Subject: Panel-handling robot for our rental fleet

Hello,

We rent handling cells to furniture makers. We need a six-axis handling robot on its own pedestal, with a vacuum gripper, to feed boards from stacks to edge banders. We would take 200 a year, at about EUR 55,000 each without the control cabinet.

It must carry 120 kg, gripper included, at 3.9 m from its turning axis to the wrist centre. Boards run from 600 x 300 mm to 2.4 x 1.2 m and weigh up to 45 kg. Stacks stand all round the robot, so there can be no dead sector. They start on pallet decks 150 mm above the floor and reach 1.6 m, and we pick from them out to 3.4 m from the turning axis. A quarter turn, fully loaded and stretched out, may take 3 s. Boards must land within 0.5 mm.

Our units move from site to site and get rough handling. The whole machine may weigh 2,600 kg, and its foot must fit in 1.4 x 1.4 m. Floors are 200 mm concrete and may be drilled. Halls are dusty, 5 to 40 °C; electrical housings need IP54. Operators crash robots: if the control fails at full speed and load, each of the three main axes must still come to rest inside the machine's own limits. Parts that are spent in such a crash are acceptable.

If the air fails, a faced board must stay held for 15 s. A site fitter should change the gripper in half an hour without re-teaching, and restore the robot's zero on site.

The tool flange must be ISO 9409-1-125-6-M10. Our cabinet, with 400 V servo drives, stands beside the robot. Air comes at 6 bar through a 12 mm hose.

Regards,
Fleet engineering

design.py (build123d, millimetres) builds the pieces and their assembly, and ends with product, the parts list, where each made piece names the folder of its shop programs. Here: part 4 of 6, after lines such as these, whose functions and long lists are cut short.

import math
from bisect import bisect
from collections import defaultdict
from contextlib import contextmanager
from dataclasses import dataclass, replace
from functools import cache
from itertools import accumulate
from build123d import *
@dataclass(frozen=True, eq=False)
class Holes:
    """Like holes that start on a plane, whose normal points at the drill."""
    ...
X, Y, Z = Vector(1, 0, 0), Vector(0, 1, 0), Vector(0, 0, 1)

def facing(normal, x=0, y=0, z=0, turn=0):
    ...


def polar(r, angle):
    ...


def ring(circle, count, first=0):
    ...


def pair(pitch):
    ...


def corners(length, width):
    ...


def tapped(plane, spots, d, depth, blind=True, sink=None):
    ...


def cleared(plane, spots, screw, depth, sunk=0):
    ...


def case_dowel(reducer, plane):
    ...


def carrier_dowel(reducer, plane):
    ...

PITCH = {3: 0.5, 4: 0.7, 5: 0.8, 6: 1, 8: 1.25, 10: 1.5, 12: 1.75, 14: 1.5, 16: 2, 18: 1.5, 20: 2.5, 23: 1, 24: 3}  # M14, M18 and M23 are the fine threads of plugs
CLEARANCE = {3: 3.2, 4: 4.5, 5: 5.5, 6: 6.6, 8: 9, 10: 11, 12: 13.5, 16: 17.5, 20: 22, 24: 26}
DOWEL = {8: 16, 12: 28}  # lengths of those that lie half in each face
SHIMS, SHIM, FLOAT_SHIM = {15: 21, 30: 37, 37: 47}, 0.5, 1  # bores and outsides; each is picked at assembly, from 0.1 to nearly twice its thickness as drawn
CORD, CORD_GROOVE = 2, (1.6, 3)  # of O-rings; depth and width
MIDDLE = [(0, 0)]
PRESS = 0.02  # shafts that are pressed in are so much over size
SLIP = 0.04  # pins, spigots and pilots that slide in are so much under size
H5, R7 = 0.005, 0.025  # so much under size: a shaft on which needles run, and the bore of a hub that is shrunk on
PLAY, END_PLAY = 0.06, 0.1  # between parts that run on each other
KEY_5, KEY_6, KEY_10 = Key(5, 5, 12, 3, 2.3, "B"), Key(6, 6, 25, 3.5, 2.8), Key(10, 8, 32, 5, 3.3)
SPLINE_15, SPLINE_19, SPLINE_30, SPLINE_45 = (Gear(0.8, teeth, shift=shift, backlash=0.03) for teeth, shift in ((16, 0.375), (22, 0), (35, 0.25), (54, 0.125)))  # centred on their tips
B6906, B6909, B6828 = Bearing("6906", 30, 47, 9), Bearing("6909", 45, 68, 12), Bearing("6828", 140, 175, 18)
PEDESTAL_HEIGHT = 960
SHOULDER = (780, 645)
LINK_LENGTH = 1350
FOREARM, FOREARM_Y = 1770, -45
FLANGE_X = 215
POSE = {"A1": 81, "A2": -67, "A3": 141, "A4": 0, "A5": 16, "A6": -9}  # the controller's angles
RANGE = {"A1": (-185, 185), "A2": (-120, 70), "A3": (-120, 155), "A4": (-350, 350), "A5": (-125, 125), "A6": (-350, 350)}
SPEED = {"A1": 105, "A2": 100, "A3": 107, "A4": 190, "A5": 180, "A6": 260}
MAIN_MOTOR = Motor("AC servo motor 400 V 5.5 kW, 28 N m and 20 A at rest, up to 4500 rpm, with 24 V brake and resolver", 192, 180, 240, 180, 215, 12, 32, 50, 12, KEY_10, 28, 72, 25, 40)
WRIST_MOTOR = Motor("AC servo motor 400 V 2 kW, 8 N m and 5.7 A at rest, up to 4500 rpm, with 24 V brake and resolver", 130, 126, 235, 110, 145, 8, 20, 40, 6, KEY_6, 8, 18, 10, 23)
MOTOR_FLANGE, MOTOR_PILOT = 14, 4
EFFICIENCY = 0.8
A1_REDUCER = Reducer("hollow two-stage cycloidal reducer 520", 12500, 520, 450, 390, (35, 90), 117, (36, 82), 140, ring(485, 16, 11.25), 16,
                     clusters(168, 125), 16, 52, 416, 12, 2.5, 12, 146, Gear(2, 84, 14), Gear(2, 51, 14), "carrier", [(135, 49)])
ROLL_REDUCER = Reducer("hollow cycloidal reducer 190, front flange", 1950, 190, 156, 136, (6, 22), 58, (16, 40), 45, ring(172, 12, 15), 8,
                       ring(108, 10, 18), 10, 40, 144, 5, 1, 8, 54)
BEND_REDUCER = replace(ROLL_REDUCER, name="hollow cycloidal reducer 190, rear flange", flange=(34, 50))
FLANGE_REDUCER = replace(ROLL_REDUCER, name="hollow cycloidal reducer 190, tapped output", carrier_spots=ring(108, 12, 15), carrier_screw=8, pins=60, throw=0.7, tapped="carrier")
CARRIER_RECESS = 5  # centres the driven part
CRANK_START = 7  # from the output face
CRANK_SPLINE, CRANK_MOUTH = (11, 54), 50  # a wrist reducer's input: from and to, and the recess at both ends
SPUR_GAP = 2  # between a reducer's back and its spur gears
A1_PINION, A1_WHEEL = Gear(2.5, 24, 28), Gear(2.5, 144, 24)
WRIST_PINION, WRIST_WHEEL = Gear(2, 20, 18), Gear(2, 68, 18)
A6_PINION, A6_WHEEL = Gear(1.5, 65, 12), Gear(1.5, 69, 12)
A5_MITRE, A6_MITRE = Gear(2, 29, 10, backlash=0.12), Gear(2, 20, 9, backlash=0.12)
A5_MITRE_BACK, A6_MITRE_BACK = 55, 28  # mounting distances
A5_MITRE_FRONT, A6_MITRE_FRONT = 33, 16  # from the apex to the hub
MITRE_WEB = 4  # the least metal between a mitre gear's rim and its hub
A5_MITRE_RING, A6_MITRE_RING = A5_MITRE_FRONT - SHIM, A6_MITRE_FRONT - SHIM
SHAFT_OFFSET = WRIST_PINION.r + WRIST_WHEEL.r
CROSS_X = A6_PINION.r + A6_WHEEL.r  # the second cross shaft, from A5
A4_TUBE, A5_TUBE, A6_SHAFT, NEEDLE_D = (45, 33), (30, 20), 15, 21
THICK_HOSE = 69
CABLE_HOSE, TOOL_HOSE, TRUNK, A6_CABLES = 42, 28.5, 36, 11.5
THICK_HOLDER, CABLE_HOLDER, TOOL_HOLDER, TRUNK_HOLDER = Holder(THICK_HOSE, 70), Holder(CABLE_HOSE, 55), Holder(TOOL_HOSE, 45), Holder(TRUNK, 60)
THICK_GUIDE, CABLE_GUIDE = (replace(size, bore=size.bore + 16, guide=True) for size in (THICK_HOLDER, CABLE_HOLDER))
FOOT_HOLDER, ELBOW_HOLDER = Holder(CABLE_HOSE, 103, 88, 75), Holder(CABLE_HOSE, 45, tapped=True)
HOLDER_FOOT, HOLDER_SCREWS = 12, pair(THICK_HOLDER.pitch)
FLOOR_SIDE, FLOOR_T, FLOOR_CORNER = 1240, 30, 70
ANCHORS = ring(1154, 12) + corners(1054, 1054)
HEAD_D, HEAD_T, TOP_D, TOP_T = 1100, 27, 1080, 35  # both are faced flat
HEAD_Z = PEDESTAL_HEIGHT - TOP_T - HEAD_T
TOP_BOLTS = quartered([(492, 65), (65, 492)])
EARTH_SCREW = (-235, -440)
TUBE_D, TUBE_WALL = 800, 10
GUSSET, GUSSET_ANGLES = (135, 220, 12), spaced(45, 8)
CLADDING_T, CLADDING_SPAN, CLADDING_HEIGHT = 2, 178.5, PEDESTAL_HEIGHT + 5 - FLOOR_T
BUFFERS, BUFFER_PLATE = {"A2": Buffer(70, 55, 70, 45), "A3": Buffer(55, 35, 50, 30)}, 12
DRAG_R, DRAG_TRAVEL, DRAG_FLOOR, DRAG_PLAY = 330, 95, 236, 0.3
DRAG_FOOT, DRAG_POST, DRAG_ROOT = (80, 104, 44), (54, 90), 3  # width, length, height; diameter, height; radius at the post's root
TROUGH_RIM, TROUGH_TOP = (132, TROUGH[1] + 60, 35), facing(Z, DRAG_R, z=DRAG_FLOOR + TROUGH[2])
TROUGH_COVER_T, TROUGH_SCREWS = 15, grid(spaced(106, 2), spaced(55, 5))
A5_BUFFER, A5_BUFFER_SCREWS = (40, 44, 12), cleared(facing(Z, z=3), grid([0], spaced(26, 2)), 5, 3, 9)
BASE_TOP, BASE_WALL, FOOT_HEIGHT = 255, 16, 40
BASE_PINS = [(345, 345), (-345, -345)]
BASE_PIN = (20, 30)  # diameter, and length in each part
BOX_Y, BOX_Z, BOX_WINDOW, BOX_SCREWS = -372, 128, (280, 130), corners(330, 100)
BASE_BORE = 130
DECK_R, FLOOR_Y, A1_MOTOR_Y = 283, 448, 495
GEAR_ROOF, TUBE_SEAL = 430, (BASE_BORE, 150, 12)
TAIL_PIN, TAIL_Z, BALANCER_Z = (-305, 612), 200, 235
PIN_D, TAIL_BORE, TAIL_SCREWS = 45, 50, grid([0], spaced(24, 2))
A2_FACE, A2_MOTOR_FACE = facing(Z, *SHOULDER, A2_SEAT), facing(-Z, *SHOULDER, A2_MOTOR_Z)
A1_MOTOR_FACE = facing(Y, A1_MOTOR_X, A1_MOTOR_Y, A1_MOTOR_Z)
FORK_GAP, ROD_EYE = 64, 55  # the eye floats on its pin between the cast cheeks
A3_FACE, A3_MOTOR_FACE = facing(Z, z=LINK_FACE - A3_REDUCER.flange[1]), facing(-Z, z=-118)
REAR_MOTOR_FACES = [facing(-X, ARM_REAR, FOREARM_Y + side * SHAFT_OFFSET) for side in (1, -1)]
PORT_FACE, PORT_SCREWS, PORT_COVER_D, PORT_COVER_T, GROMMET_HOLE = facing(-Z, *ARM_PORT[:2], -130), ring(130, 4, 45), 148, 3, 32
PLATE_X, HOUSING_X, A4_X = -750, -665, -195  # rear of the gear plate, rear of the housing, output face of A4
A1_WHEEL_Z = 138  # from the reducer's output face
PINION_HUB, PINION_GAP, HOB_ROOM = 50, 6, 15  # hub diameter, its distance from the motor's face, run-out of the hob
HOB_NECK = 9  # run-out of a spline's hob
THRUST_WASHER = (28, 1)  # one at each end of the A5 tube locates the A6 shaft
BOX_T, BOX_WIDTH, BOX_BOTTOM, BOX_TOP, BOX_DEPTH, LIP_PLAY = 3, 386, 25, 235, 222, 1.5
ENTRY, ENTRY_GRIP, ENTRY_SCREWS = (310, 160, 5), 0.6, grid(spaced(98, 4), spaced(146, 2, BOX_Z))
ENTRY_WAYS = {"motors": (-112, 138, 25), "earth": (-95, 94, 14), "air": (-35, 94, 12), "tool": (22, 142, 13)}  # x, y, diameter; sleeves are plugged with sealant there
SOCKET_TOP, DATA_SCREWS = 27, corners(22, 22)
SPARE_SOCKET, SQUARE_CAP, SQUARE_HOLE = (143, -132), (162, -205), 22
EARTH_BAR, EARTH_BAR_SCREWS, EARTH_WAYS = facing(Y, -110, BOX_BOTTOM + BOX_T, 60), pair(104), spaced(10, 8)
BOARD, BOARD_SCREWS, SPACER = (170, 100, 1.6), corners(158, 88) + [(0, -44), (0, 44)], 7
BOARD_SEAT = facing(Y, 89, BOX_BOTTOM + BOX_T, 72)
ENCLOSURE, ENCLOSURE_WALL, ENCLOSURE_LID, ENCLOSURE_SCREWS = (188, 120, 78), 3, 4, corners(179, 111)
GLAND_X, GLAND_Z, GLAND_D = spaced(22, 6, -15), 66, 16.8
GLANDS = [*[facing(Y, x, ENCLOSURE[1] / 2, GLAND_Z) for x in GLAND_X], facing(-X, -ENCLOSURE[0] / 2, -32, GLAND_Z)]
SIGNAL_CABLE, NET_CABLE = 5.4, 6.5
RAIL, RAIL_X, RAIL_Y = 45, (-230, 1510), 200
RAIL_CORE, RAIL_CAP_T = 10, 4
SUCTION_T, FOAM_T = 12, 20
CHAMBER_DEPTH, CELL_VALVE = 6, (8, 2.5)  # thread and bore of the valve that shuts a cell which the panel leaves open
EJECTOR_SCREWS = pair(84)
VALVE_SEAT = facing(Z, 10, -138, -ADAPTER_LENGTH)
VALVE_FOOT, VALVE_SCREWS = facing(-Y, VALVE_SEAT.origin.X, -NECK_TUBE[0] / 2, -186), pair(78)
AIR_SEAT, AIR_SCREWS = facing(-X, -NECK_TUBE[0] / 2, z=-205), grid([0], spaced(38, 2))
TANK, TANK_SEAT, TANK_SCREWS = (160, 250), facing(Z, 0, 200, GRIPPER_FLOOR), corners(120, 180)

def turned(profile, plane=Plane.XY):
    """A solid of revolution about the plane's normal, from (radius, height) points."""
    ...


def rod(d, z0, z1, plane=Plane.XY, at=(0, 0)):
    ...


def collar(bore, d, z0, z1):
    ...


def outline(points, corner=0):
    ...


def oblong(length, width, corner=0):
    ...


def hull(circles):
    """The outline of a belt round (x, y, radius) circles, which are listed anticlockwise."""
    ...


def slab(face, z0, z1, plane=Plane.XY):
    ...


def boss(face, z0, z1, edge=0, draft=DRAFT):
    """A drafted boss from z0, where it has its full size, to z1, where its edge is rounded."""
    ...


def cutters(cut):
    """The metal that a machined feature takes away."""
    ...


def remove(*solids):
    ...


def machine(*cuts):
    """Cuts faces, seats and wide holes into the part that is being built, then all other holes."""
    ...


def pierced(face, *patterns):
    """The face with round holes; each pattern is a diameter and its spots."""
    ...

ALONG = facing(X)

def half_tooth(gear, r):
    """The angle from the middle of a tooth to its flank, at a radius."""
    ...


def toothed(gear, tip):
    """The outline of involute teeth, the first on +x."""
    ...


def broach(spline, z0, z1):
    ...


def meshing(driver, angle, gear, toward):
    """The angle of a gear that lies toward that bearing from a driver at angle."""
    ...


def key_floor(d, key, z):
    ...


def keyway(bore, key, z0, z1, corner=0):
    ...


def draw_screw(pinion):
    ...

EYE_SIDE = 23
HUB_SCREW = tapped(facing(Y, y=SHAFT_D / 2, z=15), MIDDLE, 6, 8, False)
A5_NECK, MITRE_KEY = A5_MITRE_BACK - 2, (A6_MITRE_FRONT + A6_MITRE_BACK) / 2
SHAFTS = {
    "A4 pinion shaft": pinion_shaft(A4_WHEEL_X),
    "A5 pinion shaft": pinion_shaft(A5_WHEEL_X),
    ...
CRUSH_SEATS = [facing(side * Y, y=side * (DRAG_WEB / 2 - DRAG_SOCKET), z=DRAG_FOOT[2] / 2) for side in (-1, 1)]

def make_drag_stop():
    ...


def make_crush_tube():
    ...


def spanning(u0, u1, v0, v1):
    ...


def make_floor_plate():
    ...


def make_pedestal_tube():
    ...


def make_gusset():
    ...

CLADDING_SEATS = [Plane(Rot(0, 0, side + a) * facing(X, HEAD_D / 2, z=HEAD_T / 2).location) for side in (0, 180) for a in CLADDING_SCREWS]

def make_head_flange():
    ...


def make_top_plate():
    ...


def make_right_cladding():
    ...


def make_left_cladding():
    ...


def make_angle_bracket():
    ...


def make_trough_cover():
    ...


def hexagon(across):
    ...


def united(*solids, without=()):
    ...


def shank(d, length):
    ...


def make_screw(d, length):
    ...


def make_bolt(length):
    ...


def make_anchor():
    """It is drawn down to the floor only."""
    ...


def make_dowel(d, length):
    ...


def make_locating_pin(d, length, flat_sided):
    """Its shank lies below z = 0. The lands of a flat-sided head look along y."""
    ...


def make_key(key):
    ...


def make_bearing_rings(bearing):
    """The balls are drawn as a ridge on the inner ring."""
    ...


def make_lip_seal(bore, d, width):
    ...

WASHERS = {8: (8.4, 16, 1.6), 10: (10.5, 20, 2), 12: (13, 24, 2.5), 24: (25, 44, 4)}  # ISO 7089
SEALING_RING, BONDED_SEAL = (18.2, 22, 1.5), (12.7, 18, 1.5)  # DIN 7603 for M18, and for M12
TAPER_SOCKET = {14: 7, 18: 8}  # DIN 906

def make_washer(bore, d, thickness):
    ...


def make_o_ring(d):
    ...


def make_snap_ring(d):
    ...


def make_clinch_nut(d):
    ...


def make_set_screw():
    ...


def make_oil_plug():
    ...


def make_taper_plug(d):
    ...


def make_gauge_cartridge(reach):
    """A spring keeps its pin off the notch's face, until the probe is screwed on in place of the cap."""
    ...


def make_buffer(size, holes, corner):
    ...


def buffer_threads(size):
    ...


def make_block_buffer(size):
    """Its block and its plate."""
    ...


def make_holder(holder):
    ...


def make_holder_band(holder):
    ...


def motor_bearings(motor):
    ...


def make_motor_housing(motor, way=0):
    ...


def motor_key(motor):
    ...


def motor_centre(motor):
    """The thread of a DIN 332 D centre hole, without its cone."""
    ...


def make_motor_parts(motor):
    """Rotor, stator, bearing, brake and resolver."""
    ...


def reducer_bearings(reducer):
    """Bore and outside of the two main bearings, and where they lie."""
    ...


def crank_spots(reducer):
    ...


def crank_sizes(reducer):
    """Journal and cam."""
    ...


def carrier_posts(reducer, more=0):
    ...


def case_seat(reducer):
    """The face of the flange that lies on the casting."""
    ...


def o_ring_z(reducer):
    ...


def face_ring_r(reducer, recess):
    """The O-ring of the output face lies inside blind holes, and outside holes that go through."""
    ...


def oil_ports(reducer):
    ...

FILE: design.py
def reducer_holes(reducer):
    """The holes of the case, and those of the carrier. Each oil port is drilled through to a gap between two pins."""
    (z0, z1), screw = reducer.flange, reducer.carrier_screw
    case = tapped(facing(Z, z=z1), reducer.case_spots, reducer.case_screw, 30) if reducer.tapped == "case" else cleared(facing(Z, z=z1), reducer.case_spots, reducer.case_screw, z1 - z0)
    seat = reducer.length - screw - 1
    carrier = tapped(facing(-Z), reducer.carrier_spots, screw, 2 * screw) if reducer.tapped == "carrier" else cleared(facing(Z, z=seat), reducer.carrier_spots, screw, seat, screw + 1)
    ports = [holes for port in oil_ports(reducer) for holes in (tapped(port, MIDDLE, 18, 15, sink=(26, 3)), Holes(port, MIDDLE, reducer.pin_d - 1, (reducer.d - reducer.pin_circle) / 2))]
    return [case, case_dowel(reducer, case_seat(reducer)), *ports], [carrier, carrier_dowel(reducer, facing(-Z))]


@cache
def make_reducer_case(reducer):
    _, seat, _ = reducer_bearings(reducer)
    (f0, f1), (d0, d1), pilot, r, groove = reducer.flange, reducer.discs, (reducer.pilot - SLIP) / 2, reducer.d / 2, o_ring_z(reducer)
    with BuildPart() as case:
        add(turned([(seat / 2, 3), (pilot, 3), (pilot, f0), (r, f0), (r, f1), (pilot, f1), (pilot, reducer.length), (seat / 2, reducer.length), (seat / 2, d1),
                    (reducer.pin_circle / 2, d1), (reducer.pin_circle / 2, d0), (seat / 2, d0)]))
        remove(collar(2 * pilot - 3.2, 2 * pilot + 1, groove - 1.4, groove + 1.4))
        add([rod(reducer.pin_d, d0 + 0.5, d1 - 0.5, at=spot) for spot in ring(reducer.pin_circle, reducer.pins, 90)])
        machine(*reducer_holes(reducer)[0])
    return case.part


@cache
def make_reducer_carrier(reducer, recess):
    bore, _, ((b0, d0), (d1, b1)) = reducer_bearings(reducer)
    groove = 2 * face_ring_r(reducer, recess)
    with BuildPart() as carrier:
        add([rod(reducer.face, 0, b0 - END_PLAY), rod(bore - PLAY, 0, d0), rod(bore - PLAY, d1, reducer.length), rod(reducer.face, b1 + END_PLAY, reducer.length)])
        add([slab(post, d0, d1) for post in carrier_posts(reducer)])
        remove(rod(recess, 0, CARRIER_RECESS), rod(reducer.bore, 0, reducer.length), collar(groove - 2.8, groove + 2.8, 0, 1.6))
        remove(*[rod(crank_sizes(reducer)[0] + PLAY, CARRIER_RECESS, reducer.length, at=spot) for spot in crank_spots(reducer)])
        if reducer is A1_REDUCER:  # the seat of the centre gear's lower bearing
            remove(rod(B6828.d, reducer.length - B6828.width, reducer.length), rod(B6828.d - 6, reducer.length - B6828.width - 1, reducer.length))
        machine(*reducer_holes(reducer)[1])
    return carrier.part


@cache
def make_reducer_rings(reducer):
    """Main bearing, lip seal and O-ring."""
    bore, d, ((z0, z1), _) = reducer_bearings(reducer)
    return collar(bore, d, 0, z1 - z0), collar(reducer.face - 0.3, d, 3.5, z0 - 0.5), Solid.make_torus(reducer.pilot / 2 - 0.8, 1)


@cache
def make_crank(reducer):
    """Two cams, half a turn apart, with a rib between them; driven by a spur gear, or by a spline in its bore."""
    (journal, cam), (d0, d1), middle = crank_sizes(reducer), reducer.discs, sum(reducer.discs) / 2
    with BuildPart() as crank:
        add([rod(journal, CRANK_START, reducer.length), rod(cam, d0 + END_PLAY, middle, at=(0, reducer.throw)), rod(cam, middle, d1 - END_PLAY, at=(0, -reducer.throw))])
        add([rod(cam + 4 * reducer.throw + 4, z, z + 1) for z in (d0 + END_PLAY, middle - 0.5, d1 - END_PLAY - 1)])
        if reducer.sun:
            top = reducer.length + SPUR_GAP
            add([rod(journal, reducer.length, top), slab(toothed(reducer.planet, reducer.planet.tip), top, top + reducer.planet.width)])
        else:
            remove(rod(CRANK_MOUTH, 0, CRANK_SPLINE[0]), rod(SPLINE_45.bore, *CRANK_SPLINE), rod(CRANK_MOUTH, CRANK_SPLINE[1], reducer.length))
            broach(SPLINE_45, *CRANK_SPLINE)
    return crank.part


@cache
def make_cycloid_disc(reducer):
    """One lobe fewer than the case has pins; its middle plane is z = 0."""
    pins, r, e, count = reducer.pins, reducer.pin_circle / 2, reducer.throw, 10
    half = (reducer.discs[1] - reducer.discs[0]) / 4 - 0.75 - 1.5 * END_PLAY

    def point(t):
        way = Vector(*polar(r, t)) - Vector(*polar(e * pins, pins * t))
        return (Vector(*polar(r, t)) - Vector(*polar(e, pins * t)) - way.normalized() * (reducer.pin_d / 2 + END_PLAY)).rotate(Axis.Z, 90)
    lobes = [Edge.make_spline([point(360 * (k + i / count) / (pins - 1)) for i in range(count + 1)]) for k in range(pins - 1)]
    holes = [hull([(*spot, (crank_sizes(reducer)[1] + PLAY) / 2)]) for spot in crank_spots(reducer)] + carrier_posts(reducer, e + 0.2)
    holes += [hull([(0, 0, reducer.bore / 2 + e)])] * bool(reducer.sun)
    return slab(Face(Wire(lobes), [hole.outer_wire() for hole in holes]), -half, half)


def make_centre_gear():
    sun, z0 = A1_REDUCER.sun, A1_REDUCER.length + SPUR_GAP
    return united(slab(toothed(sun, sun.tip), z0, A1_WHEEL_Z), slab(toothed(A1_WHEEL, A1_WHEEL.tip), A1_WHEEL_Z, A1_WHEEL_Z + A1_WHEEL.width),
                  rod(B6828.bore + 10, A1_REDUCER.length, GEAR_ROOF - BASE_TOP), rod(B6828.bore + PRESS, A1_REDUCER.length - B6828.width + 1, FLOOR_Y - BASE_TOP - 1),
                  without=[rod(BASE_BORE + 3, 0, FLOOR_Y)])


def mitre_blank(gear, shaft, bore, hub, front, back):
    """Adds a straight mitre gear, with a recess for its shim and snap ring. Its apex is the origin, and a gap lies on +x."""
    r, m, lean = gear.r, gear.module, math.sqrt(0.5)
    unrolled, toe = replace(gear, teeth=gear.teeth / lean), 1 - gear.width * lean / r
    cone = lambda rise, size=1: (size * (r + lean * rise), size * (r - lean * rise))
    corner = lambda rise, side: Vector(*polar(cone(rise)[0], side * (180 / gear.teeth - half_tooth(unrolled, unrolled.r + rise) / lean)), cone(rise)[1])
    section = [corner(m * rise, side) for side in (-1, 1) for rise in (-1.2, -0.5, 0, 0.5, 1.1)[::-side]]
    gap = Solid.make_loft([Wire.make_polygon([p * (size * 2 * r / (p.X + p.Z)) for p in section]) for size in (toe - 0.03, 1.03)], True)
    recess, web = SHIMS[shaft] / 2 + 0.5, max(r + 3, front + MITRE_WEB)
    add(turned([(bore / 2, front), (recess, front), (recess, cone(-2 * m, toe)[1]), cone(-2 * m, toe), cone(m, toe), cone(m), (2 * r - web, web), (hub / 2, web), (hub / 2, back), (bore / 2, back)]))
    remove(*[Rot(0, 0, k * 360 / gear.teeth) * gap for k in range(gear.teeth)])


@cache
def make_large_mitre_gear():
    with BuildPart() as mitre:
        mitre_blank(A5_MITRE, A5_TUBE[0], SPLINE_30.bore, 40, A5_MITRE_FRONT, A5_MITRE_BACK)
        remove(rod(A5_TUBE[0], A5_NECK - HOB_NECK, A5_MITRE_BACK))
        broach(SPLINE_30, A5_MITRE_FRONT, A5_NECK - HOB_NECK)
    return mitre.part


@cache
def make_small_mitre_gear():
    with BuildPart() as mitre:
        mitre_blank(A6_MITRE, A6_SHAFT, A6_SHAFT - R7, 26, A6_MITRE_FRONT, A6_MITRE_BACK)
        keyway(A6_SHAFT, KEY_5, 0, A6_MITRE_BACK, 0.25)
    return mitre.part


# The balancer lies along x from its tail pin, the rod along -x from its fork pin.

CYLINDER, ROD, ACCUMULATOR = (90, 74, 60, 635), (30, 770), (88, 135, 320, 610)  # outside, bore, from, to; diameter, length; radius, height, from, to
GAUGE_PORT = tapped(facing(Z, CYLINDER[3] - 22, 55, 56), MIDDLE, 12, 14)
TAIL_EYE_R, ROD_EYE_R, BELLOWS = 56, 45, (26, 30, -80, -215)  # radii and ends
BELLOWS_CLAMPS = (BELLOWS[2] - 6, BELLOWS[3] + 6)
BALANCER_VENT, BALANCER_PLUG, BALANCER_VALVE = (tapped(plane, MIDDLE, 12, 10) for plane in (facing(Y, 85, 54), facing(Y, CYLINDER[3] - 23, 172), facing(-X, CYLINDER[3] - 85, -62)))
TAIL_NIPPLE, ROD_NIPPLE = (tapped(facing(Y, y=r), MIDDLE, 6, 10) for r in (TAIL_EYE_R, ROD_EYE_R))
BALANCER_PORTS, FITTING_THREAD = [GAUGE_PORT, BALANCER_VENT, BALANCER_PLUG, BALANCER_VALVE, TAIL_NIPPLE], 8


def make_balancer_cylinder():
    (d, bore, x0, x1), (r, high, a0, a1) = CYLINDER, ACCUMULATOR
    with BuildPart() as cylinder:
        add(rod(2 * r, a0, a1 - 20, facing(X, y=high)))
        fillet(edges().filter_by(GeomType.CIRCLE), 62)
        add([rod(44, a0 - 18, a1, facing(X, y=high)), slab(hull([(0, 0, 50), (high, 0, 36)]), a1 - 20, x1, ALONG), rod(d, x0 + 8, x1, ALONG)])
        add([slab(hull([(0, 0, TAIL_EYE_R), (x0 + 20, 0, 30)]), TAIL_Z - BALANCER_Z + 0.2, EYE_SIDE), rod(d + 10, x0 + 8, x0 + 50, ALONG), rod(22, -26, 0, GAUGE_PORT.plane)])
        add([slab(Pos(x1 - 55, -55) * oblong(60, 50, 5), -22, 22), rod(24, -48, 0, BALANCER_VENT.plane), rod(26, -10, 0, BALANCER_PLUG.plane)])
        machine(*BALANCER_PORTS)
        remove(rod(PIN_D, -50, 50), rod(bore, x0 + 20, x1 - 60, ALONG), rod(ROD[0] + PLAY, x0 + 20, x1, ALONG))
    return cylinder.part


def make_pressure_gauge():
    return turned([*shank(12, 11), (30, 0), (32, 2), (32, 24), (29, 24), (29, 21), (0, 21)])


def make_fitting(thread, d, length):
    """A cap, plug, valve or nipple on its hexagon."""
    return united(turned([*shank(thread, FITTING_THREAD), (0, 0)]), slab(hexagon(d), 0, min(length / 2, 0.6 * d)), boss(hull([(0, 0, 0.42 * d)]), 0, length, 0.15 * d, 0))


def make_balancer_rod():
    r0, r1, front, rear = BELLOWS
    folds = [(r0, front), *[((r0, r1)[k % 2], front - 12 - 5 * k) for k in range(23)], (r0, rear)]
    seats = [facing(X, x).location * collar(2 * r0 - 2.3, 2 * r1, -4, 4) for x in BELLOWS_CLAMPS]
    return united(slab(hull([(0, 0, ROD_EYE_R), (-62, 0, 22)]), -ROD_EYE / 2, ROD_EYE / 2), rod(ROD[0], -ROD[1], -50, ALONG), rod(CYLINDER[1] - PLAY, -ROD[1], 40 - ROD[1], ALONG),
                  turned([(0, folds[0][1]), *folds, (0, folds[-1][1])], ALONG), without=[rod(PIN_D, -50, 50), *seats, *cutters(ROD_NIPPLE)])


def make_panel_socket(size):
    """Its lever latches over the hood's rim."""
    (width, length), side = size.hood, -size.hood[0] / 2
    lever = outline([(side + 1, 8), (side + 1, 14), (side - 1, 14), (side - 1, SOCKET_TOP + 4), (side + 0.6, SOCKET_TOP + 4), (side - 5, SOCKET_TOP + 16), (side - 7, SOCKET_TOP + 15),
                     (side - 3, SOCKET_TOP + 5), (side - 3, 8)])
    return united(slab(oblong(*size.flange, 3), 0, 4), slab(oblong(width, length, 4), 4, SOCKET_TOP), slab(oblong(size.window[0] - 1, size.window[1] - 1, 3), -12, 0),
                  slab(lever, 8 - length / 2, length / 2 - 8, Plane.XZ),
                  without=[*cutters(cleared(facing(Z, z=4), corners(*size.screws), 4, 4)), slab(oblong(width - 9, length - 16, 3), 14, SOCKET_TOP)])


def make_hood_plug(size):
    width, length = size.hood
    return united(slab(oblong(width, length, 4), SOCKET_TOP, SOCKET_TOP + 4), boss(oblong(width - 2, length - 2, 6), SOCKET_TOP, size.height, 5, 0), slab(oblong(width - 9, length - 16, 3), 14, SOCKET_TOP),
                  rod(size.gland - 2, -size.gland - 8, 0, size.outlet), slab(hexagon(size.gland + 3), -0.6 * size.gland, -0.25 * size.gland, size.outlet))


def make_data_socket():
    return united(slab(oblong(29, 29, 2), 0, 3), rod(19.8, -12, 0), rod(21, 3, 10), rod(23, 10, 22), without=cutters(cleared(facing(Z, z=3), DATA_SCREWS, 3, 3)))


DATA_GLAND = facing(-Y, 0, -52, 46)


def make_data_plug():
    return united(rod(28, 10, 60), rod(24, -52, 0, DATA_GLAND), slab(hexagon(24), -14, -4, DATA_GLAND), without=[rod(23, 10, 22)])


def make_air_union():
    return united(turned([(0, -22), (8, -22), (8, -15), (9, -14), (9, 0), (10, 0), (10, 22), (0, 22)]), slab(hexagon(24), 0, 7), without=[rod(8, -22, 22)])


def make_union_nut():
    return united(slab(hexagon(24), -6, 0), without=[rod(18, -6, 0)])


def make_blanking_plug(d):
    r, rim = d / 2, 4 if d > 25 else 3
    return turned([(0, 3), (r + rim - 2, 3), (r + rim, 0), (r, 0), (r, -BOX_T), (r + 0.4, -BOX_T - 0.1), (r - 0.8, -9), (r - 1.6, -9), (r - 1.2, 1), (0, 1)])


def make_square_cap():
    square = lambda more: oblong(SQUARE_HOLE + more, SQUARE_HOLE + more, 2 + more / 2)
    return united(boss(square(6), 0, 12, 2), slab(square(0), -BOX_T, 0), boss(square(0.8), -BOX_T, -7, draft=12), without=[slab(square(-2.4), -7, 9)])


def make_dummy_socket():
    return united(slab(oblong(29, 29, 2), 0, 3), rod(21, 3, 8), boss(hull([(0, 0, 12.5)]), 8, 24, 3, 0), without=cutters(cleared(facing(Z, z=3), DATA_SCREWS, 3, 3)))


EARTH_BAR_THREADS = tapped(facing(-Z), EARTH_BAR_SCREWS, 6, 12, False)


def make_earth_bar():
    heads = [rod(7, 6, 10, facing(-Y, x, z=7)) for x in EARTH_WAYS]
    return united(slab(oblong(120, 12), 0, 12), *heads, without=[*cutters(EARTH_BAR_THREADS), *[rod(5.5, 2, 12, at=(x, 0)) for x in EARTH_WAYS]])


def make_nut():
    return united(slab(hexagon(8), 0, 4.7), without=[rod(5, 0, 4.7)])


ENCLOSURE_THREADS = tapped(facing(Z, z=ENCLOSURE[2]), ENCLOSURE_SCREWS, 4, 12)
GLAND_THREADS = [tapped(seat, MIDDLE, 12, ENCLOSURE_WALL, False) for seat in GLANDS]


def enclosure_room():
    return pierced(oblong(*[size - 2 * ENCLOSURE_WALL for size in ENCLOSURE[:2]]), (10, ENCLOSURE_SCREWS))


def make_enclosure():
    return united(slab(oblong(*ENCLOSURE[:2], 4), 0, ENCLOSURE[2]),
                  without=[slab(enclosure_room(), ENCLOSURE_WALL, ENCLOSURE[2]), *cutters(cleared(facing(-Z), BOARD_SCREWS, 3, ENCLOSURE_WALL)),
                           *[hole for cut in (ENCLOSURE_THREADS, *GLAND_THREADS) for hole in cutters(cut)]])


def make_enclosure_lid():
    """Its gasket is foamed into its rim."""
    return united(boss(oblong(*ENCLOSURE[:2], 4), 0, ENCLOSURE_LID, 1, 0), without=[slab(enclosure_room(), 0, 2), *cutters(cleared(facing(-Z), ENCLOSURE_SCREWS, 4, ENCLOSURE_LID))])


def make_gland():
    return united(turned([*shank(12, 8), (6, 5.5), (GLAND_D / 2, 5.5), (GLAND_D / 2, 16), (6, 22), (0, 22)]), slab(hexagon(15), 0, 3.5), without=[rod(8, -8, 12), rod(SIGNAL_CABLE, 12, 22)])


ENTRY_HOLES = Holes(facing(Z, z=BOX_T + ENTRY[2] - 1.5), ENTRY_SCREWS, CLEARANCE[4], ENTRY[2] - 1.5, sink=(8, 1.5))


def make_entry_plate():
    """Its membrane closes round each bundle, and round the glands of the resolver box."""
    glands = [tuple((BOARD_SEAT.location * seat.location).position)[:2] for seat in GLANDS[:-1]]
    face = pierced(Pos(0, BOX_Z) * oblong(*ENTRY[:2], 8), (GLAND_D - ENTRY_GRIP, glands), *[(d, [(x, y)]) for x, y, d in ENTRY_WAYS.values()])
    return united(slab(face, BOX_T, BOX_T + ENTRY[2]), without=[slab(Pos(0, BOX_Z) * oblong(*BOX_WINDOW, 10), BOX_T + 3, BOX_T + ENTRY[2]), *cutters(ENTRY_HOLES)])


def make_rail_cap():
    return united(boss(oblong(RAIL, RAIL, 3), 0, RAIL_CAP_T, 1.5, 0), turned([*shank(RAIL_CORE + 0.4, 12), (0, 0)]))


def make_grommet():
    r, bore = GROMMET_HOLE / 2, A6_CABLES / 2
    return turned([(bore, -4), (r - 1, -4), (r + 1, -0.1), (r, 0), (r, PORT_COVER_T), (r + 4, PORT_COVER_T), (r + 2, PORT_COVER_T + 3), (bore, PORT_COVER_T + 4)])


VALVE_PORTS = {"air": facing(-X, -42, -22, 25), "bus": facing(X, 42, -22, 80), "sensor": facing(X, 42, -22, 35), "air 1": facing(-Z, -14, -27, -10), "air 2": facing(-Z, 14, -27, -10),
               "vacuum 1": facing(-Y, -14, -50, 22), "vacuum 2": facing(-Y, 14, -50, 22), "store": facing(-Y, 0, -50, 45)}


VALVE_HOLES = cleared(Plane(VALVE_SEAT.location.inverse() * VALVE_FOOT.offset(14).location), VALVE_SCREWS, 5, 14)


def make_valve_box():
    """Its wall bracket stands it clear of the neck plate."""
    foot = VALVE_HOLES.plane
    return united(boss(Pos(0, -14) * oblong(62, 48, 5), 0, 110, 3, 0), slab(oblong(92, 24, 3), -VALVE_HOLES.depth, 0, foot), slab(spanning(-25, 25, 0, 40), -6, 0, foot),
                  *[rod(13, -12, 0, port) for port in VALVE_PORTS.values()], without=cutters(VALVE_HOLES))


AIR_PORTS = {"in": facing(X, 45, z=15), "out": facing(-X, -45, z=15)}
AIR_HOLES = cleared(facing(Z, z=6), AIR_SCREWS, 5, 6)


def make_air_coupling():
    axis = facing(X, z=15)
    return united(slab(oblong(24, 50, 4), 0, 6), slab(oblong(24, 24, 2), 6, 27), slab(hexagon(22), -24, 22, axis), rod(26, 24, 42, axis), rod(19, -45, 45, axis),
                  without=[rod(8, -45, 45, axis), *cutters(AIR_HOLES)])


def make_cell_valve():
    """A light spring keeps its ball off the seat until air rushes through. Ball and spring are left out."""
    (d, bore), length = CELL_VALVE, SUCTION_T - CHAMBER_DEPTH
    return united(turned([*shank(d, length), (0, 0)]), slab(hexagon(12), 0, 4), without=[rod(bore, -length, 4)])


EJECTOR_PORTS, EJECTOR_RING = {"air": facing(Z, z=72), "vacuum": facing(Z, 0, -20, 72)}, 26


@cache
def make_ejector():
    return united(slab(oblong(100, 44, 4), 0, 8), slab(oblong(64, 60, 6), 0, 60), rod(34, 32, 120, facing(X, y=24, z=40)), *[rod(13, -12, 0, port) for port in EJECTOR_PORTS.values()],
                  without=[rod(20, 0, 35), rod(5, 0, 72), collar(EJECTOR_RING - 2.8, EJECTOR_RING + 2.8, 0, 1.6), *cutters(cleared(facing(Z, z=8), EJECTOR_SCREWS, 5, 8))])


TANK_PORT = facing(-Y, -55, -TANK[0] / 2 - 12, TANK[0] / 2 + 6)


def make_air_tank():
    (d, length), axis = TANK, facing(X, z=TANK_PORT.origin.Z)
    with BuildPart() as tank:
        add(rod(d, -length / 2, length / 2, axis))
        fillet(edges().filter_by(GeomType.CIRCLE), 50)
        add([slab(oblong(140, 196, 8), 0, 4), slab(oblong(140, 60), 4, 20), rod(13, -14, 0, TANK_PORT)])
        machine(cleared(facing(Z, z=4), TANK_SCREWS, 5, 4))
    return tank.part


READER_PORT = facing(-Y, 0, -67, 37)


def make_code_reader():
    return united(slab(oblong(84, 40, 6), 0, HOLDER_FOOT), boss(oblong(44, 110, 8), HOLDER_FOOT, 62, 4, 0), rod(38, 50, 85, facing(Y, z=37)), rod(12, -14, 0, READER_PORT),
                  without=cutters(cleared(facing(Z, z=HOLDER_FOOT), HOLDER_SCREWS, 8, HOLDER_FOOT)))


SENSOR_PORT = facing(X, 36, 35, 25)


def make_distance_sensor():
    return united(boss(Pos(0, 24) * oblong(50, 64, 6), 0, 45, 4, 0), rod(12, -14, 0, SENSOR_PORT), without=cutters(cleared(facing(Z, z=30), pair(22), 5, 30, 15)))


# ---------------------------------------------------------------- frames

def at(frame, plane):
    return frame * plane.location


def up(z, turn=0):
    return Pos(0, 0, z) * Rot(0, 0, turn)


def azimuth(frame, other, axis=X):
    """The angle about the frame's z at which an axis of the other frame points."""
    seen = frame.inverse() * other
    x, y, _ = (seen * Pos(axis)).position - seen.position
    return math.degrees(math.atan2(y, x))


def mitred(frame, driver, gear):
    """The frame, turned so that its mitre gear meshes with the driver's."""
    return frame * up(0, azimuth(driver, frame, Z) + azimuth(frame, driver, Z) + 180 / gear.teeth)


FLOOR, FLIP = Location(), Rot(180, 0, 0)
BASE = up(PEDESTAL_HEIGHT)
BOX = at(BASE, facing(-Y, y=BOX_Y))
COLUMN = BASE * Rot(0, 0, 90 - POSE["A1"]) * Rot(90, 0, 0)
LINK = COLUMN * Pos(*SHOULDER) * Rot(0, 0, -POSE["A2"])
ARM = LINK * Pos(LINK_LENGTH, 0) * Rot(0, 0, -POSE["A3"])
WRIST = ARM * Pos(FOREARM, FOREARM_Y)
SPINE = at(WRIST, ALONG)
HAND = WRIST * Rot(0, 0, -POSE["A5"])
TOOL = at(HAND, facing(-X, FLANGE_X, turn=POSE["A6"]))
# Each of the wrist's shafts stands so that its gear meshes with the next.
A5_STUB = WRIST * FLIP * up(0, POSE["A5"] * BEND_REDUCER.pins)
A5_SPINE = mitred(SPINE * FLIP, A5_STUB, A5_MITRE) * FLIP
A5_WHEEL = A5_SPINE * up(0, -5 * 360 / SPLINE_30.teeth)  # on these splines its teeth line up with the A4 wheel's, so that the A4 pinion slides through them
A6_STUB = TOOL * up(FLANGE_X - CROSS_X, -POSE["A6"] * FLANGE_REDUCER.pins) * FLIP
CROSS_2 = mitred(HAND * Pos(CROSS_X, 0), A6_STUB, A6_MITRE)
CROSS_1 = HAND * up(0, meshing(A6_WHEEL, azimuth(HAND, CROSS_2), A6_PINION, 180))
A6_SPINE = mitred(SPINE * FLIP, CROSS_1, A6_MITRE) * FLIP
PINIONS = {axis: SPINE * Pos(*polar(SHAFT_OFFSET, side)) * up(0, meshing(WRIST_WHEEL, azimuth(SPINE, wheel), WRIST_PINION, side)) for axis, wheel, side in (("A4", SPINE, 0), ("A5", A5_WHEEL, 180))}
MOTORS = {"A1": (MAIN_MOTOR, at(COLUMN, A1_MOTOR_FACE) * up(0, 180), 0), "A2": (MAIN_MOTOR, at(COLUMN, A2_MOTOR_FACE) * up(0, 180), 0), "A3": (MAIN_MOTOR, at(ARM, A3_MOTOR_FACE), 0),
          "A4": (WRIST_MOTOR, at(ARM, REAR_MOTOR_FACES[0]), -1), "A5": (WRIST_MOTOR, at(ARM, REAR_MOTOR_FACES[1]), -1), "A6": (WRIST_MOTOR, at(WRIST, facing(-X, PLATE_X)), 1)}

# ---------------------------------------------------------------- the build sheet: what is put where, in order
# Socket screws are class 12.9. All go in with thread locker, which also seals those that reach oil or vacuum.
# Motor flanges, the gear plate and the gear cover go on with flange sealant.
# All gears run in oil. Seals go over splines and grooves on a fitting sleeve.

PIECES, PLACED, BODIES, HOLDS, GUIDES, HOUSINGS = {}, defaultdict(list), defaultdict(list), {}, {}, {}
JOINS, JOINTS, STOPS, LOOPS, COUPLES, DRIVES, BENCHES = [], [], [], [], [], [], [[]]

IRON, A356, ALU, EXTRUSION = "ductile iron", "aluminium A356", "aluminium 6061-T6", "aluminium 6063-T6"
S235, S355, DC01, C45 = "mild steel S235", "structural steel S355", "steel DC01", "steel C45"
CRMO, CASE_STEEL, BEARING_STEEL = "alloy steel 42CrMo4", "case-hardening steel 16MnCr5", "bearing steel 100Cr6"
WHITE, BLACK, RED, DARK, OLIVE = "white paint", "black paint", "#c8301e paint", "#3c3a3a paint", "#77755c paint"
STEEL, ZINC, BARE, PLASTIC = "bright steel", "zinc steel", "aluminium", "black plastic"


def made(material, finish=STEEL):
    return {"material": material, "finish": finish}


def bought(name, material=C45, finish=STEEL, **more):
    return {"bought": name, "material": material, "finish": finish, **more}


def male(d, length):
    return [{"male": True, "d": d, "pitch": PITCH[d], "from": [0, 0, 0], "to": [0, 0, -length]}]


def female(cuts):
    return [{"male": False, "d": cut.d, "pitch": PITCH[cut.d], "from": point(place), "to": point(place, 0, 0, -cut.depth)} for cut in cuts if cut.kind == "tap" for place in cut.places]


def point(frame, x=0, y=0, z=0):
    return [round(c, 3) + 0.0 for c in (frame * Pos(x, y, z)).position]


def way(frame, vector=Z):
    return [round(c, 6) + 0.0 for c in (frame * Pos(vector)).position - frame.position]


def listed(name, kind, shape, body, *places):
    """Enters copies of a piece in the parts list, and gives their names."""
    PIECES[name] = kind if "bought" in kind else {"folder": name.lower().replace(" ", "_"), **kind}
    names = [f"{name}-{len(PLACED[name]) + k + 1}" for k in range(len(places))]
    PLACED[name] += [(place, shape) for place in places]
    BODIES[body] += names
    return names


def step(names, frame, travel):
    """travel: how far off the pieces start, in the frame: a length along z, a vector, or a list of vectors."""
    if isinstance(travel, list):
        BENCHES[-1].append({"put": names, "path": [way(frame, move) for move in travel]})
    elif travel:
        move = travel if isinstance(travel, Vector) else Z * travel
        BENCHES[-1].append({"put": names, "from": way(frame, move.normalized()), "travel": round(move.length)})
    else:
        BENCHES[-1].append({"put": names})


def put(name, kind, shape, body, place, travel=0, frame=None, **joins):
    copy, = listed(name, kind, shape, body, place)
    step([copy], frame or place, travel)
    JOINS.extend([copy, other, how] for how, others in joins.items() for other in (others if isinstance(others, list) else [others]))
    return copy


@contextmanager
def bench(name, frame=FLOOR, travel=0):
    """What is put inside is built aside, and then goes on as one."""
    BENCHES.append([])
    yield
    steps = BENCHES.pop()
    BENCHES[-1].append({"group": name, "steps": steps})
    step(["@" + name], frame, travel)


def fasten(name, kind, shape, body, frame, spots, travel, aside):
    """aside: each comes in under something, from so far outward (a number) or from there (a vector), before it goes down."""
    names = listed(name, {"bought": kind, "finish": ZINC}, shape, body, *[frame * Pos(*spot) for spot in spots])
    if not aside:
        return step(names, frame, travel)
    for copy, spot in zip(names, spots):
        step([copy], frame, [Z * travel, aside if isinstance(aside, Vector) else Vector(spot).normalized() * aside])


def screws(d, length, body, frame, spots, aside=None, sunk=0):
    fasten(f"Screw M{d}x{length}", f"ISO4762 M{d}x{length}", make_screw(d, length), body, frame, spots, length + 2 + sunk, aside)


def screws_in(holes, length, body, frame, aside=None):
    d = next(d for d, hole in CLEARANCE.items() if hole == holes.d)
    screws(d, length, body, at(frame, holes.plane), holes.spots, aside, holes.sink[1] if holes.sink else 0)


def washers(d, body, frame, spots, aside=None, sunk=0):
    """Gives the frame that lies on top of them."""
    fasten(f"Washer M{d}", f"ISO7089 M{d}", make_washer(*WASHERS[d]), body, frame, spots, 20 + sunk, aside)
    return frame * up(WASHERS[d][2])


def bolts(length, frame, spots, aside=None):
    fasten(f"Bolt M24x{length}", f"ISO4017 M24x{length}", make_bolt(length), "base", washers(24, "base", frame, spots, aside), spots, length + 8, aside)


def dowels(d, length, body, frame, spots, piece, travel):
    for spot in spots:
        put(f"Dowel {d}x{length}", {"bought": f"ISO2338 {d}x{length}"}, make_dowel(d, length), body, frame * Pos(*spot), travel, press=piece)


def dowel_in(holes, body, frame, piece):
    dowels(holes.d, DOWEL[holes.d], body, at(frame, holes.plane.offset(-DOWEL[holes.d] / 2)), holes.spots, piece, DOWEL[holes.d])


def locating_pins(size, body, frame, spots, piece):
    """The first is round. The second is flat-sided, and bears only across the line between the two."""
    (d, length), (x, y) = size, spots[0]
    for spot, form in zip(spots, ("Round", "Flat-sided")):
        kind = bought(f"{form.lower()} locating pin {d} x {2 * length}, shank p6, head f7, hardened and ground", CASE_STEEL)
        place = frame * Pos(*spot) * up(0, math.degrees(math.atan2(y, x)))
        put(f"{form} pin {d}", kind, make_locating_pin(d, length, form != "Round"), body, place, length + 10, press=piece)


def set_screw(body, hub):
    """It bears on a wrist motor's shaft."""
    put("Set screw", {"bought": "ISO4026 M6x6"}, make_set_screw(), body, at(hub, HUB_SCREW.plane.offset(-1)), 12)


def clinch_nuts(d, frame, spots, sheet):
    """Behind the holes in a wall of the junction box."""
    for spot in spots:
        put(f"Clinch nut M{d}", {"bought": f"CLINCH M{d}", "finish": ZINC}, make_clinch_nut(d), "base", frame * Pos(*spot, -BOX_T) * FLIP, 6, press=sheet)


def key(seat, body, frame, **joins):
    size = seat[1]
    kind = bought(f"parallel key DIN6885 {size.form} {size.width} x {size.height} x {size.length}, steel 42CrMo4", CRMO)
    return put(f"Key {size.width}x{size.length}", kind, make_key(size), body, at(frame, key_floor(*seat)), 8, **joins)


def bearing(size, bodies, place, travel, housing, shaft):
    """The outer ring goes with the first body, the inner with the second. An outer ring that floats in its seat has no housing to be pressed into."""
    kind = {"bought": f"BEARING {size.name}"} if size.bore <= 20 else bought(f"deep groove ball bearing {size.name}-2RS, {size.bore} x {size.d} x {size.width}", BEARING_STEEL)
    rings = [listed(f"Bearing {size.name} {side} ring", kind, shape, body, place)[0] for side, shape, body in zip(("outer", "inner"), make_bearing_rings(size), bodies)]
    step(rings, place, travel)
    JOINS.extend([race, seat, "press"] for race, seat in zip(rings, (housing, shaft)) if seat)


def lip_seal(size, body, place, travel, housing, rubber="NBR"):
    kind = bought("rotary shaft seal {} x {} x {}, type A, {}".format(*size, rubber.lower()), f"rubber {rubber}", "black rubber")
    put("Shaft seal {}x{}".format(*size), kind, make_lip_seal(*size), body, place, travel, press=housing)


def snap_ring(shaft, k, body, frame, travel=8):
    """Into the shaft's k-th groove."""
    d, z, side = SHAFTS[shaft.split("-")[0]].rings[k]
    kind = bought(f"shaft circlip, flat wire, type SW {d}", "spring steel", "blackened steel", flexible=True)
    put(f"Snap ring {d}", kind, make_snap_ring(d), body, at(frame, facing(side * Z, z=z)), travel, snap=shaft)


def shim(d, body, place, travel, frame=None, thickness=SHIM):
    name = f"Shim {d}" if thickness == SHIM else f"Shim {d}x{thickness}"
    put(name, bought(f"shim ring {d} x {SHIMS[d]} x {thickness}, steel", DC01), make_washer(d + END_PLAY, SHIMS[d] - END_PLAY, thickness), body, place, travel, frame)


def o_ring(bore, groove, body, place, travel):
    """It is stretched a little onto the floor of its groove."""
    kind = {"bought": f"ORING {bore}x{CORD}", "material": "rubber NBR"}
    put(f"O-ring {bore}", kind, make_o_ring(groove + CORD_GROOVE[0]), body, place, travel)


def thrust_washer(z, travel):
    kind = bought("thrust washer {} x {} x {}".format(A6_SHAFT, *THRUST_WASHER), "phosphor bronze", "brass")
    put("Thrust washer", kind, make_washer(A6_SHAFT + END_PLAY, *THRUST_WASHER), "A6 rotor", SPINE * up(z), travel)


def oil_plugs(body, places):
    for place in places:
        put("Sealing ring", bought("flat sealing ring DIN 7603 18 x 22 x 1.5, aluminium, for M18", "aluminium 1050", BARE), make_washer(*SEALING_RING), body, place, 14)
        put("Oil plug", bought("screw plug DIN908 M18x1.5, steel, hexagon socket 8", S235, ZINC, threads=male(18, 12)), make_oil_plug(), body, place * up(SEALING_RING[2]), 14)


def taper_plugs(body, frame, *ports):
    for d, place in ((port.d, place) for port in ports for place in port.places):
        kind = bought(f"taper screw plug DIN906 M{d}x{PITCH[d]}, steel, hexagon socket {TAPER_SOCKET[d]}", S235, ZINC, threads=male(d, 10))
        put("Taper plug" if d == 14 else f"Taper plug M{d}", kind, make_taper_plug(d), body, frame * place, 12)


def gauge(seat, reach, body, frame):
    kind = bought(f"zeroing gauge cartridge M8 with cap, reach {reach}", threads=male(8, 10))
    put(f"Gauge cartridge {reach}", kind, make_gauge_cartridge(reach), body, at(frame, seat.plane), reach + 2)

def wrist_buffer(place):
    kind = bought("stop buffer {} x {} x {}, polyurethane with steel sleeves".format(*A5_BUFFER), "TPU", PLASTIC)
    put("Buffer {}x{}".format(*A5_BUFFER), kind, make_buffer(A5_BUFFER, A5_BUFFER_SCREWS, 7), "wrist", place, A5_BUFFER[2] + 5)
    screws_in(A5_BUFFER_SCREWS, 10, "wrist", place)


def block_buffer(size, holes):
    name, place = f"Buffer {size.width}x{size.height}", at(LINK, holes.plane.offset(-size.abutment)) * FLIP
    kind = f"block buffer {size.width} x {size.height} x {size.length + BUFFER_PLATE}, polyurethane bonded to a steel plate"
    cushion, plate = make_block_buffer(size)
    unit = [*listed(name, bought(kind, "TPU", PLASTIC), cushion, "link arm", place),
            *listed(f"{name} plate", bought(kind, S235, ZINC, threads=female([buffer_threads(size)])), plate, "link arm", place)]
    step(unit, LINK, -size.height - 10)
    JOINS.append([*unit, "glue"])
    screws_in(holes, size.abutment + 10, "link arm", LINK)


HOLDER_NAMES = {THICK_HOLDER: "Thick hose holder", CABLE_HOLDER: "Cable hose holder", TOOL_HOLDER: "Tool hose holder", TRUNK_HOLDER: "Trunk clamp",
                FOOT_HOLDER: "Shoulder hose holder", ELBOW_HOLDER: "Elbow hose holder", THICK_GUIDE: "Thick hose guide", CABLE_GUIDE: "Cable hose guide"}


def holder(hold, size, body, place, travel=20, screw=25):
    threads = female([tapped(facing(Z, z=HOLDER_FOOT), pair(size.pitch), 8, HOLDER_FOOT)] * size.tapped)
    name = f"hose holder with hinged ring {size.bore}, height {size.height}"
    copy, = listed(HOLDER_NAMES[size], bought(name, "PA6", PLASTIC, threads=threads), make_holder(size), body, place)
    band = listed(f"{HOLDER_NAMES[size]} band", bought(name, "stainless steel 304"), make_holder_band(size), body, place * size.eye) if size.bore >= THICK_HOSE else []
    step([copy, *band], place, travel)
    if not size.tapped:
        screws(8, screw, body, place * up(HOLDER_FOOT), pair(size.pitch))
    (GUIDES if size.guide else HOLDS)[hold] = {"by": copy, "at": point(place * size.eye), "along": way(place * size.eye)}


def holders(hold, sizes, body, frame, seats, **more):
    for k, (size, seat) in enumerate(zip(sizes, seats), 1):
        holder(f"{hold}{k}", size, body, at(frame, seat), **more)


def bracket(body, place, travel=0):
    return put("Angle bracket", made(S235, BLACK), make_angle_bracket(), body, place, travel)


def hinge(name, on, frame, moves=None):
    """A hinge about the frame's z. An axis of the robot has its range; any other is named for the body that it moves."""
    limits = {"range": [end - POSE[name] for end in RANGE[name]]} if name in RANGE else {}
    JOINTS.append({"name": name, "type": "hinge", "on": on, "moves": moves or name, "at": point(frame), "axis": way(frame), **limits})


def couple(follows, drive, ratio, follower, driver, **more):
    COUPLES.append({"follows": follows, "drive": drive, "ratio": ratio, "between": [follower, driver], **more})


def reducer(axis, name, size, case, carrier, recess, sense, travel=0):
    """case, carrier: (body, frame). sense: how the case turns on the carrier when the axis turns forward. Gives the first crank and its angle."""
    turn, on_case = azimuth(carrier[1], case[1]) * size.pins, size in (ROLL_REDUCER, FLANGE_REDUCER)
    _, _, seats = reducer_bearings(size)
    unit, cranks = [], []

    def part(what, shape, body, *places, material=BEARING_STEEL, finish=STEEL, **more):
        grams = round(shape.volume * (0.0012 if material == "rubber FKM" else 0.0078))
        unit.extend(listed(f"{name} {what}", bought(f"{size.name}, {abs(size.ratio):.0f}:1, up to {size.limit} N m", material, finish, grams=grams, **more), shape, body, *places))
        return unit[-1]
    case_holes, carrier_holes = reducer_holes(size)
    part("case", make_reducer_case(size), *case, material=CRMO, finish=BLACK if axis == "A1" else WHITE, threads=female(case_holes))
    part("carrier", make_reducer_carrier(size, recess), *carrier, material=CRMO, threads=female(carrier_holes))
    output = next(copy for copy in unit for joint in JOINTS if joint["name"] == axis and copy in BODIES[joint["moves"]])
    main_bearing, seal, o_ring = make_reducer_rings(size)
    part("main bearing", main_bearing, case[0], *[case[1] * up(z) for z, _ in seats])
    part("lip seal", seal, *case, material="rubber FKM", finish="black rubber")
    part("O-ring", o_ring, case[0], case[1] * up(o_ring_z(size)), material="rubber FKM", finish="black rubber")
    part("face O-ring", Solid.make_torus(face_ring_r(size, recess), 1), carrier[0], carrier[1] * up(0.8), material="rubber FKM", finish="black rubber")
    if size is A1_REDUCER:
        for side, shape, body in zip(("outer", "inner"), make_bearing_rings(B6828), (carrier[0], "A1 centre gear")):
            part(f"centre bearing {side} ring", shape, body, carrier[1] * up(size.length - B6828.width))
        JOINS.append([unit[-1], "A1 centre gear-1", "press"])
    for k, spot in enumerate(crank_spots(size)):
        body, frame = f"{axis} crank {k + 1}", carrier[1] * Pos(*spot) * Rot(0, 0, turn)
        cranks.append(part("crank", make_crank(size), body, frame))
        hinge(body, case[0] if on_case else carrier[0], frame * up(size.discs[1]))
    for k, side in enumerate((1, -1)):
        z = sum(size.discs) / 2 - side * ((size.discs[1] - size.discs[0]) / 4 - 0.3)
        body, frame = f"{axis} disc {k + 1}", carrier[1] * Pos(*polar(side * size.throw, turn + 90), z)
        hinge(body, f"{axis} crank 1", frame * Pos(*crank_spots(size)[0]))
        couple(body, axis, -size.pins * sense, part("disc", make_cycloid_disc(size), body, frame * Rot(90 - 90 * side, 0, 0)), output, unit=True)
    for k, crank in enumerate(cranks):
        couple(f"{axis} crank {k + 1}", f"{axis} disc 2", size.ratio / size.pins if on_case else -1, crank, unit[-1], unit=True)
    with bench(name, case[1], travel):
        step(unit, case[1], 0)
        dowel_in(case_holes[1], *case, unit[0])
        dowel_in(carrier_holes[1], *carrier, unit[1])
    if size is A1_REDUCER:
        taper_plugs(*case, case_holes[2])  # flush, since it swings past the trough's cover
    else:
        oil_plugs(case[0], [at(case[1], port) for port in oil_ports(size)])
    return cranks[0], turn


def motor(axis, on, rotor_frame, ratio, limit, **more):
    """Puts a motor with its key on the bench, and gives its rotor. The cabinet keeps its peak within the reducer's limit."""
    size, frame, sockets = MOTORS[axis]
    name, body = "Main motor" if size is MAIN_MOTOR else "Wrist motor", f"{axis} rotor"
    rotor, stator, ball_bearing, brake, resolver = make_motor_parts(size)
    part = lambda what, share, material, finish, *where, **words: listed(f"{name} {what}", bought(size.name, material, finish, grams=round(10 * size.kg * share), **words), *where)
    unit = [*part("housing, sockets back" if sockets > 0 else "housing", 24, ALU, BLACK, make_motor_housing(size, sockets), on, frame),
            *part("stator", 38, "electrical steel M270-35A", "copper", stator, on, frame), *part("rotor", 22, C45, STEEL, rotor, body, rotor_frame, threads=female([motor_centre(size)])),
            *part("bearing", 1, BEARING_STEEL, STEEL, ball_bearing, on, *[frame * up(z) for z, _ in motor_bearings(size)]),
            *part("brake", 12, S235, "blackened steel", brake, on, frame), *part("resolver", 2, S235, STEEL, resolver, on, frame)]
    step(unit, frame, 0)
    key(motor_key(size), body, rotor_frame, press=unit[2])
    hinge(body, on, frame)
    HOUSINGS[axis] = unit[0]
    torque = lambda newton_metres: math.floor(newton_metres * abs(ratio) * EFFICIENCY / 10) * 10
    DRIVES.append({"joint": axis, "by": unit[1:3], "rated": torque(size.rated), "peak": min(torque(size.peak), limit), "speed": SPEED[axis], "brake": True, **more})
    return unit[2]


def motor_screws(axis, body):
    size, frame, _ = MOTORS[axis]
    screws(size.screw, 35 if size is MAIN_MOTOR else 30, body, frame * up(MOTOR_FLANGE), ring(size.circle, 4, 45))


def main_drive(axis, body, shape, frame, pinion, ratio, limit, travel):
    with bench(f"{axis} motor", frame, travel):
        motor(axis, body, frame * up(pinion.length + PINION_GAP), ratio, limit)
        copy = put(f"{axis} pinion", made(CASE_STEEL), shape, f"{axis} rotor", frame, -60)
        seat = at(frame, draw_screw(pinion).plane)
        if pinion.shank:
            put("Bonded seal", bought("bonded seal M12, {} x {} x {}, nitrile, 400 bar".format(*BONDED_SEAL), DC01, ZINC), make_washer(*BONDED_SEAL), f"{axis} rotor", seat, 20)
            seat *= up(BONDED_SEAL[2])
        screws(MAIN_MOTOR.centre_thread, pinion.screw_length, f"{axis} rotor", seat, MIDDLE)
    motor_screws(axis, body)
    return copy


def mitre_gear(gear, shaft, body, place, travel, frame=None):
    """With its two shims, and with its key if it has one."""
    large = gear is A5_MITRE
    d, back, shape = (A5_TUBE[0], A5_MITRE_BACK, make_large_mitre_gear()) if large else (A6_SHAFT, A6_MITRE_BACK, make_small_mitre_gear())
    shim(d, body, place * up(back), travel, frame)
    if not large:
        key((d, KEY_5, MITRE_KEY), body, place)
    kind = bought(f"straight mitre gear, module {gear.module}, {gear.teeth} teeth, {'splined' if large else 'keyed'} bore {d}, case-hardened and lapped", CASE_STEEL)
    copy = put(f"Mitre gear {gear.teeth}", kind, shape, body, place, travel, frame, press=shaft)
    shim(d, body, place * up(A5_MITRE_RING if large else A6_MITRE_RING), travel, frame)
    return copy


def build_pedestal():
    plate = put("Floor plate", made(S235, DARK), make_floor_plate(), "base", FLOOR)
    tube = put("Pedestal tube", made(S235, DARK), make_pedestal_tube(), "base", up(FLOOR_T), 50, weld=plate)  # MAG fillet welds
    flange = put("Head flange", made(S235, DARK), make_head_flange(), "base", up(HEAD_Z), 50, weld=tube)
    rib = make_gusset()
    for end, z, turn in ((plate, FLOOR_T, Location()), (flange, HEAD_Z, FLIP)):
        for angle in GUSSET_ANGLES:
            put("Gusset", made(S235, DARK), rib, "base", up(z, angle) * Pos(TUBE_D / 2, 0) * turn, X * 250, weld=[tube, end])
    anchor = bought("wedge anchor M16 x 160 with nut and washer", S235, ZINC)
    step(listed("Floor anchor", anchor, make_anchor(), "base", *[Pos(*spot, FLOOR_T) for spot in ANCHORS]), FLOOR, 40)
    top = put("Top plate", made(S235, BLACK), make_top_plate(), "base", BASE * up(-TOP_T), 50)
    bolts(65, BASE, TOP_BOLTS)
    locating_pins(BASE_PIN, "base", BASE, BASE_PINS, top)
    screws(8, 16, "base", BASE, [EARTH_SCREW])
    put("Right cladding", made(DC01, WHITE), make_right_cladding(), "base", up(FLOOR_T), [Z * 35, X * 600])
    put("Left cladding", made(DC01, WHITE), make_left_cladding(), "base", up(FLOOR_T, 180), [Z * 35, X * 600])
    for seat in CLADDING_SEATS:
        screws(5, 12, "base", at(up(HEAD_Z), seat.offset(CLADDING_T)), MIDDLE)


def build_drag_stop():
    place = BASE * Pos(DRAG_R, 0, DRAG_FLOOR)
    with bench("drag stop", place, 50):
        slider, shape = put("Drag stop", made(CRMO, "blackened steel"), make_drag_stop(), "drag stop", place), make_crush_tube()
        for seat, end in zip(CRUSH_SEATS, (-DRAG_TRAVEL, DRAG_TRAVEL)):
            tube = put("Crush tube", made(S355, "blackened steel"), shape, "drag stop", at(place, seat), 30, glue=slider)  # retaining compound
            STOPS.append({"joint": "drag stop", "at": end, "between": [tube, "Base frame-1"]})
    put("Trough cover", made(S355, BLACK), make_trough_cover(), "base", at(BASE, TROUGH_TOP), 60)
    screws(12, 40, "base", at(BASE, TROUGH_TOP.offset(TROUGH_COVER_T)), TROUGH_SCREWS)
    JOINTS.append({"name": "drag stop", "type": "slide", "on": "base", "moves": "drag stop", "at": point(place, z=DRAG_FOOT[2] / 2), "axis": way(place, Y), "range": [-DRAG_TRAVEL, DRAG_TRAVEL]})
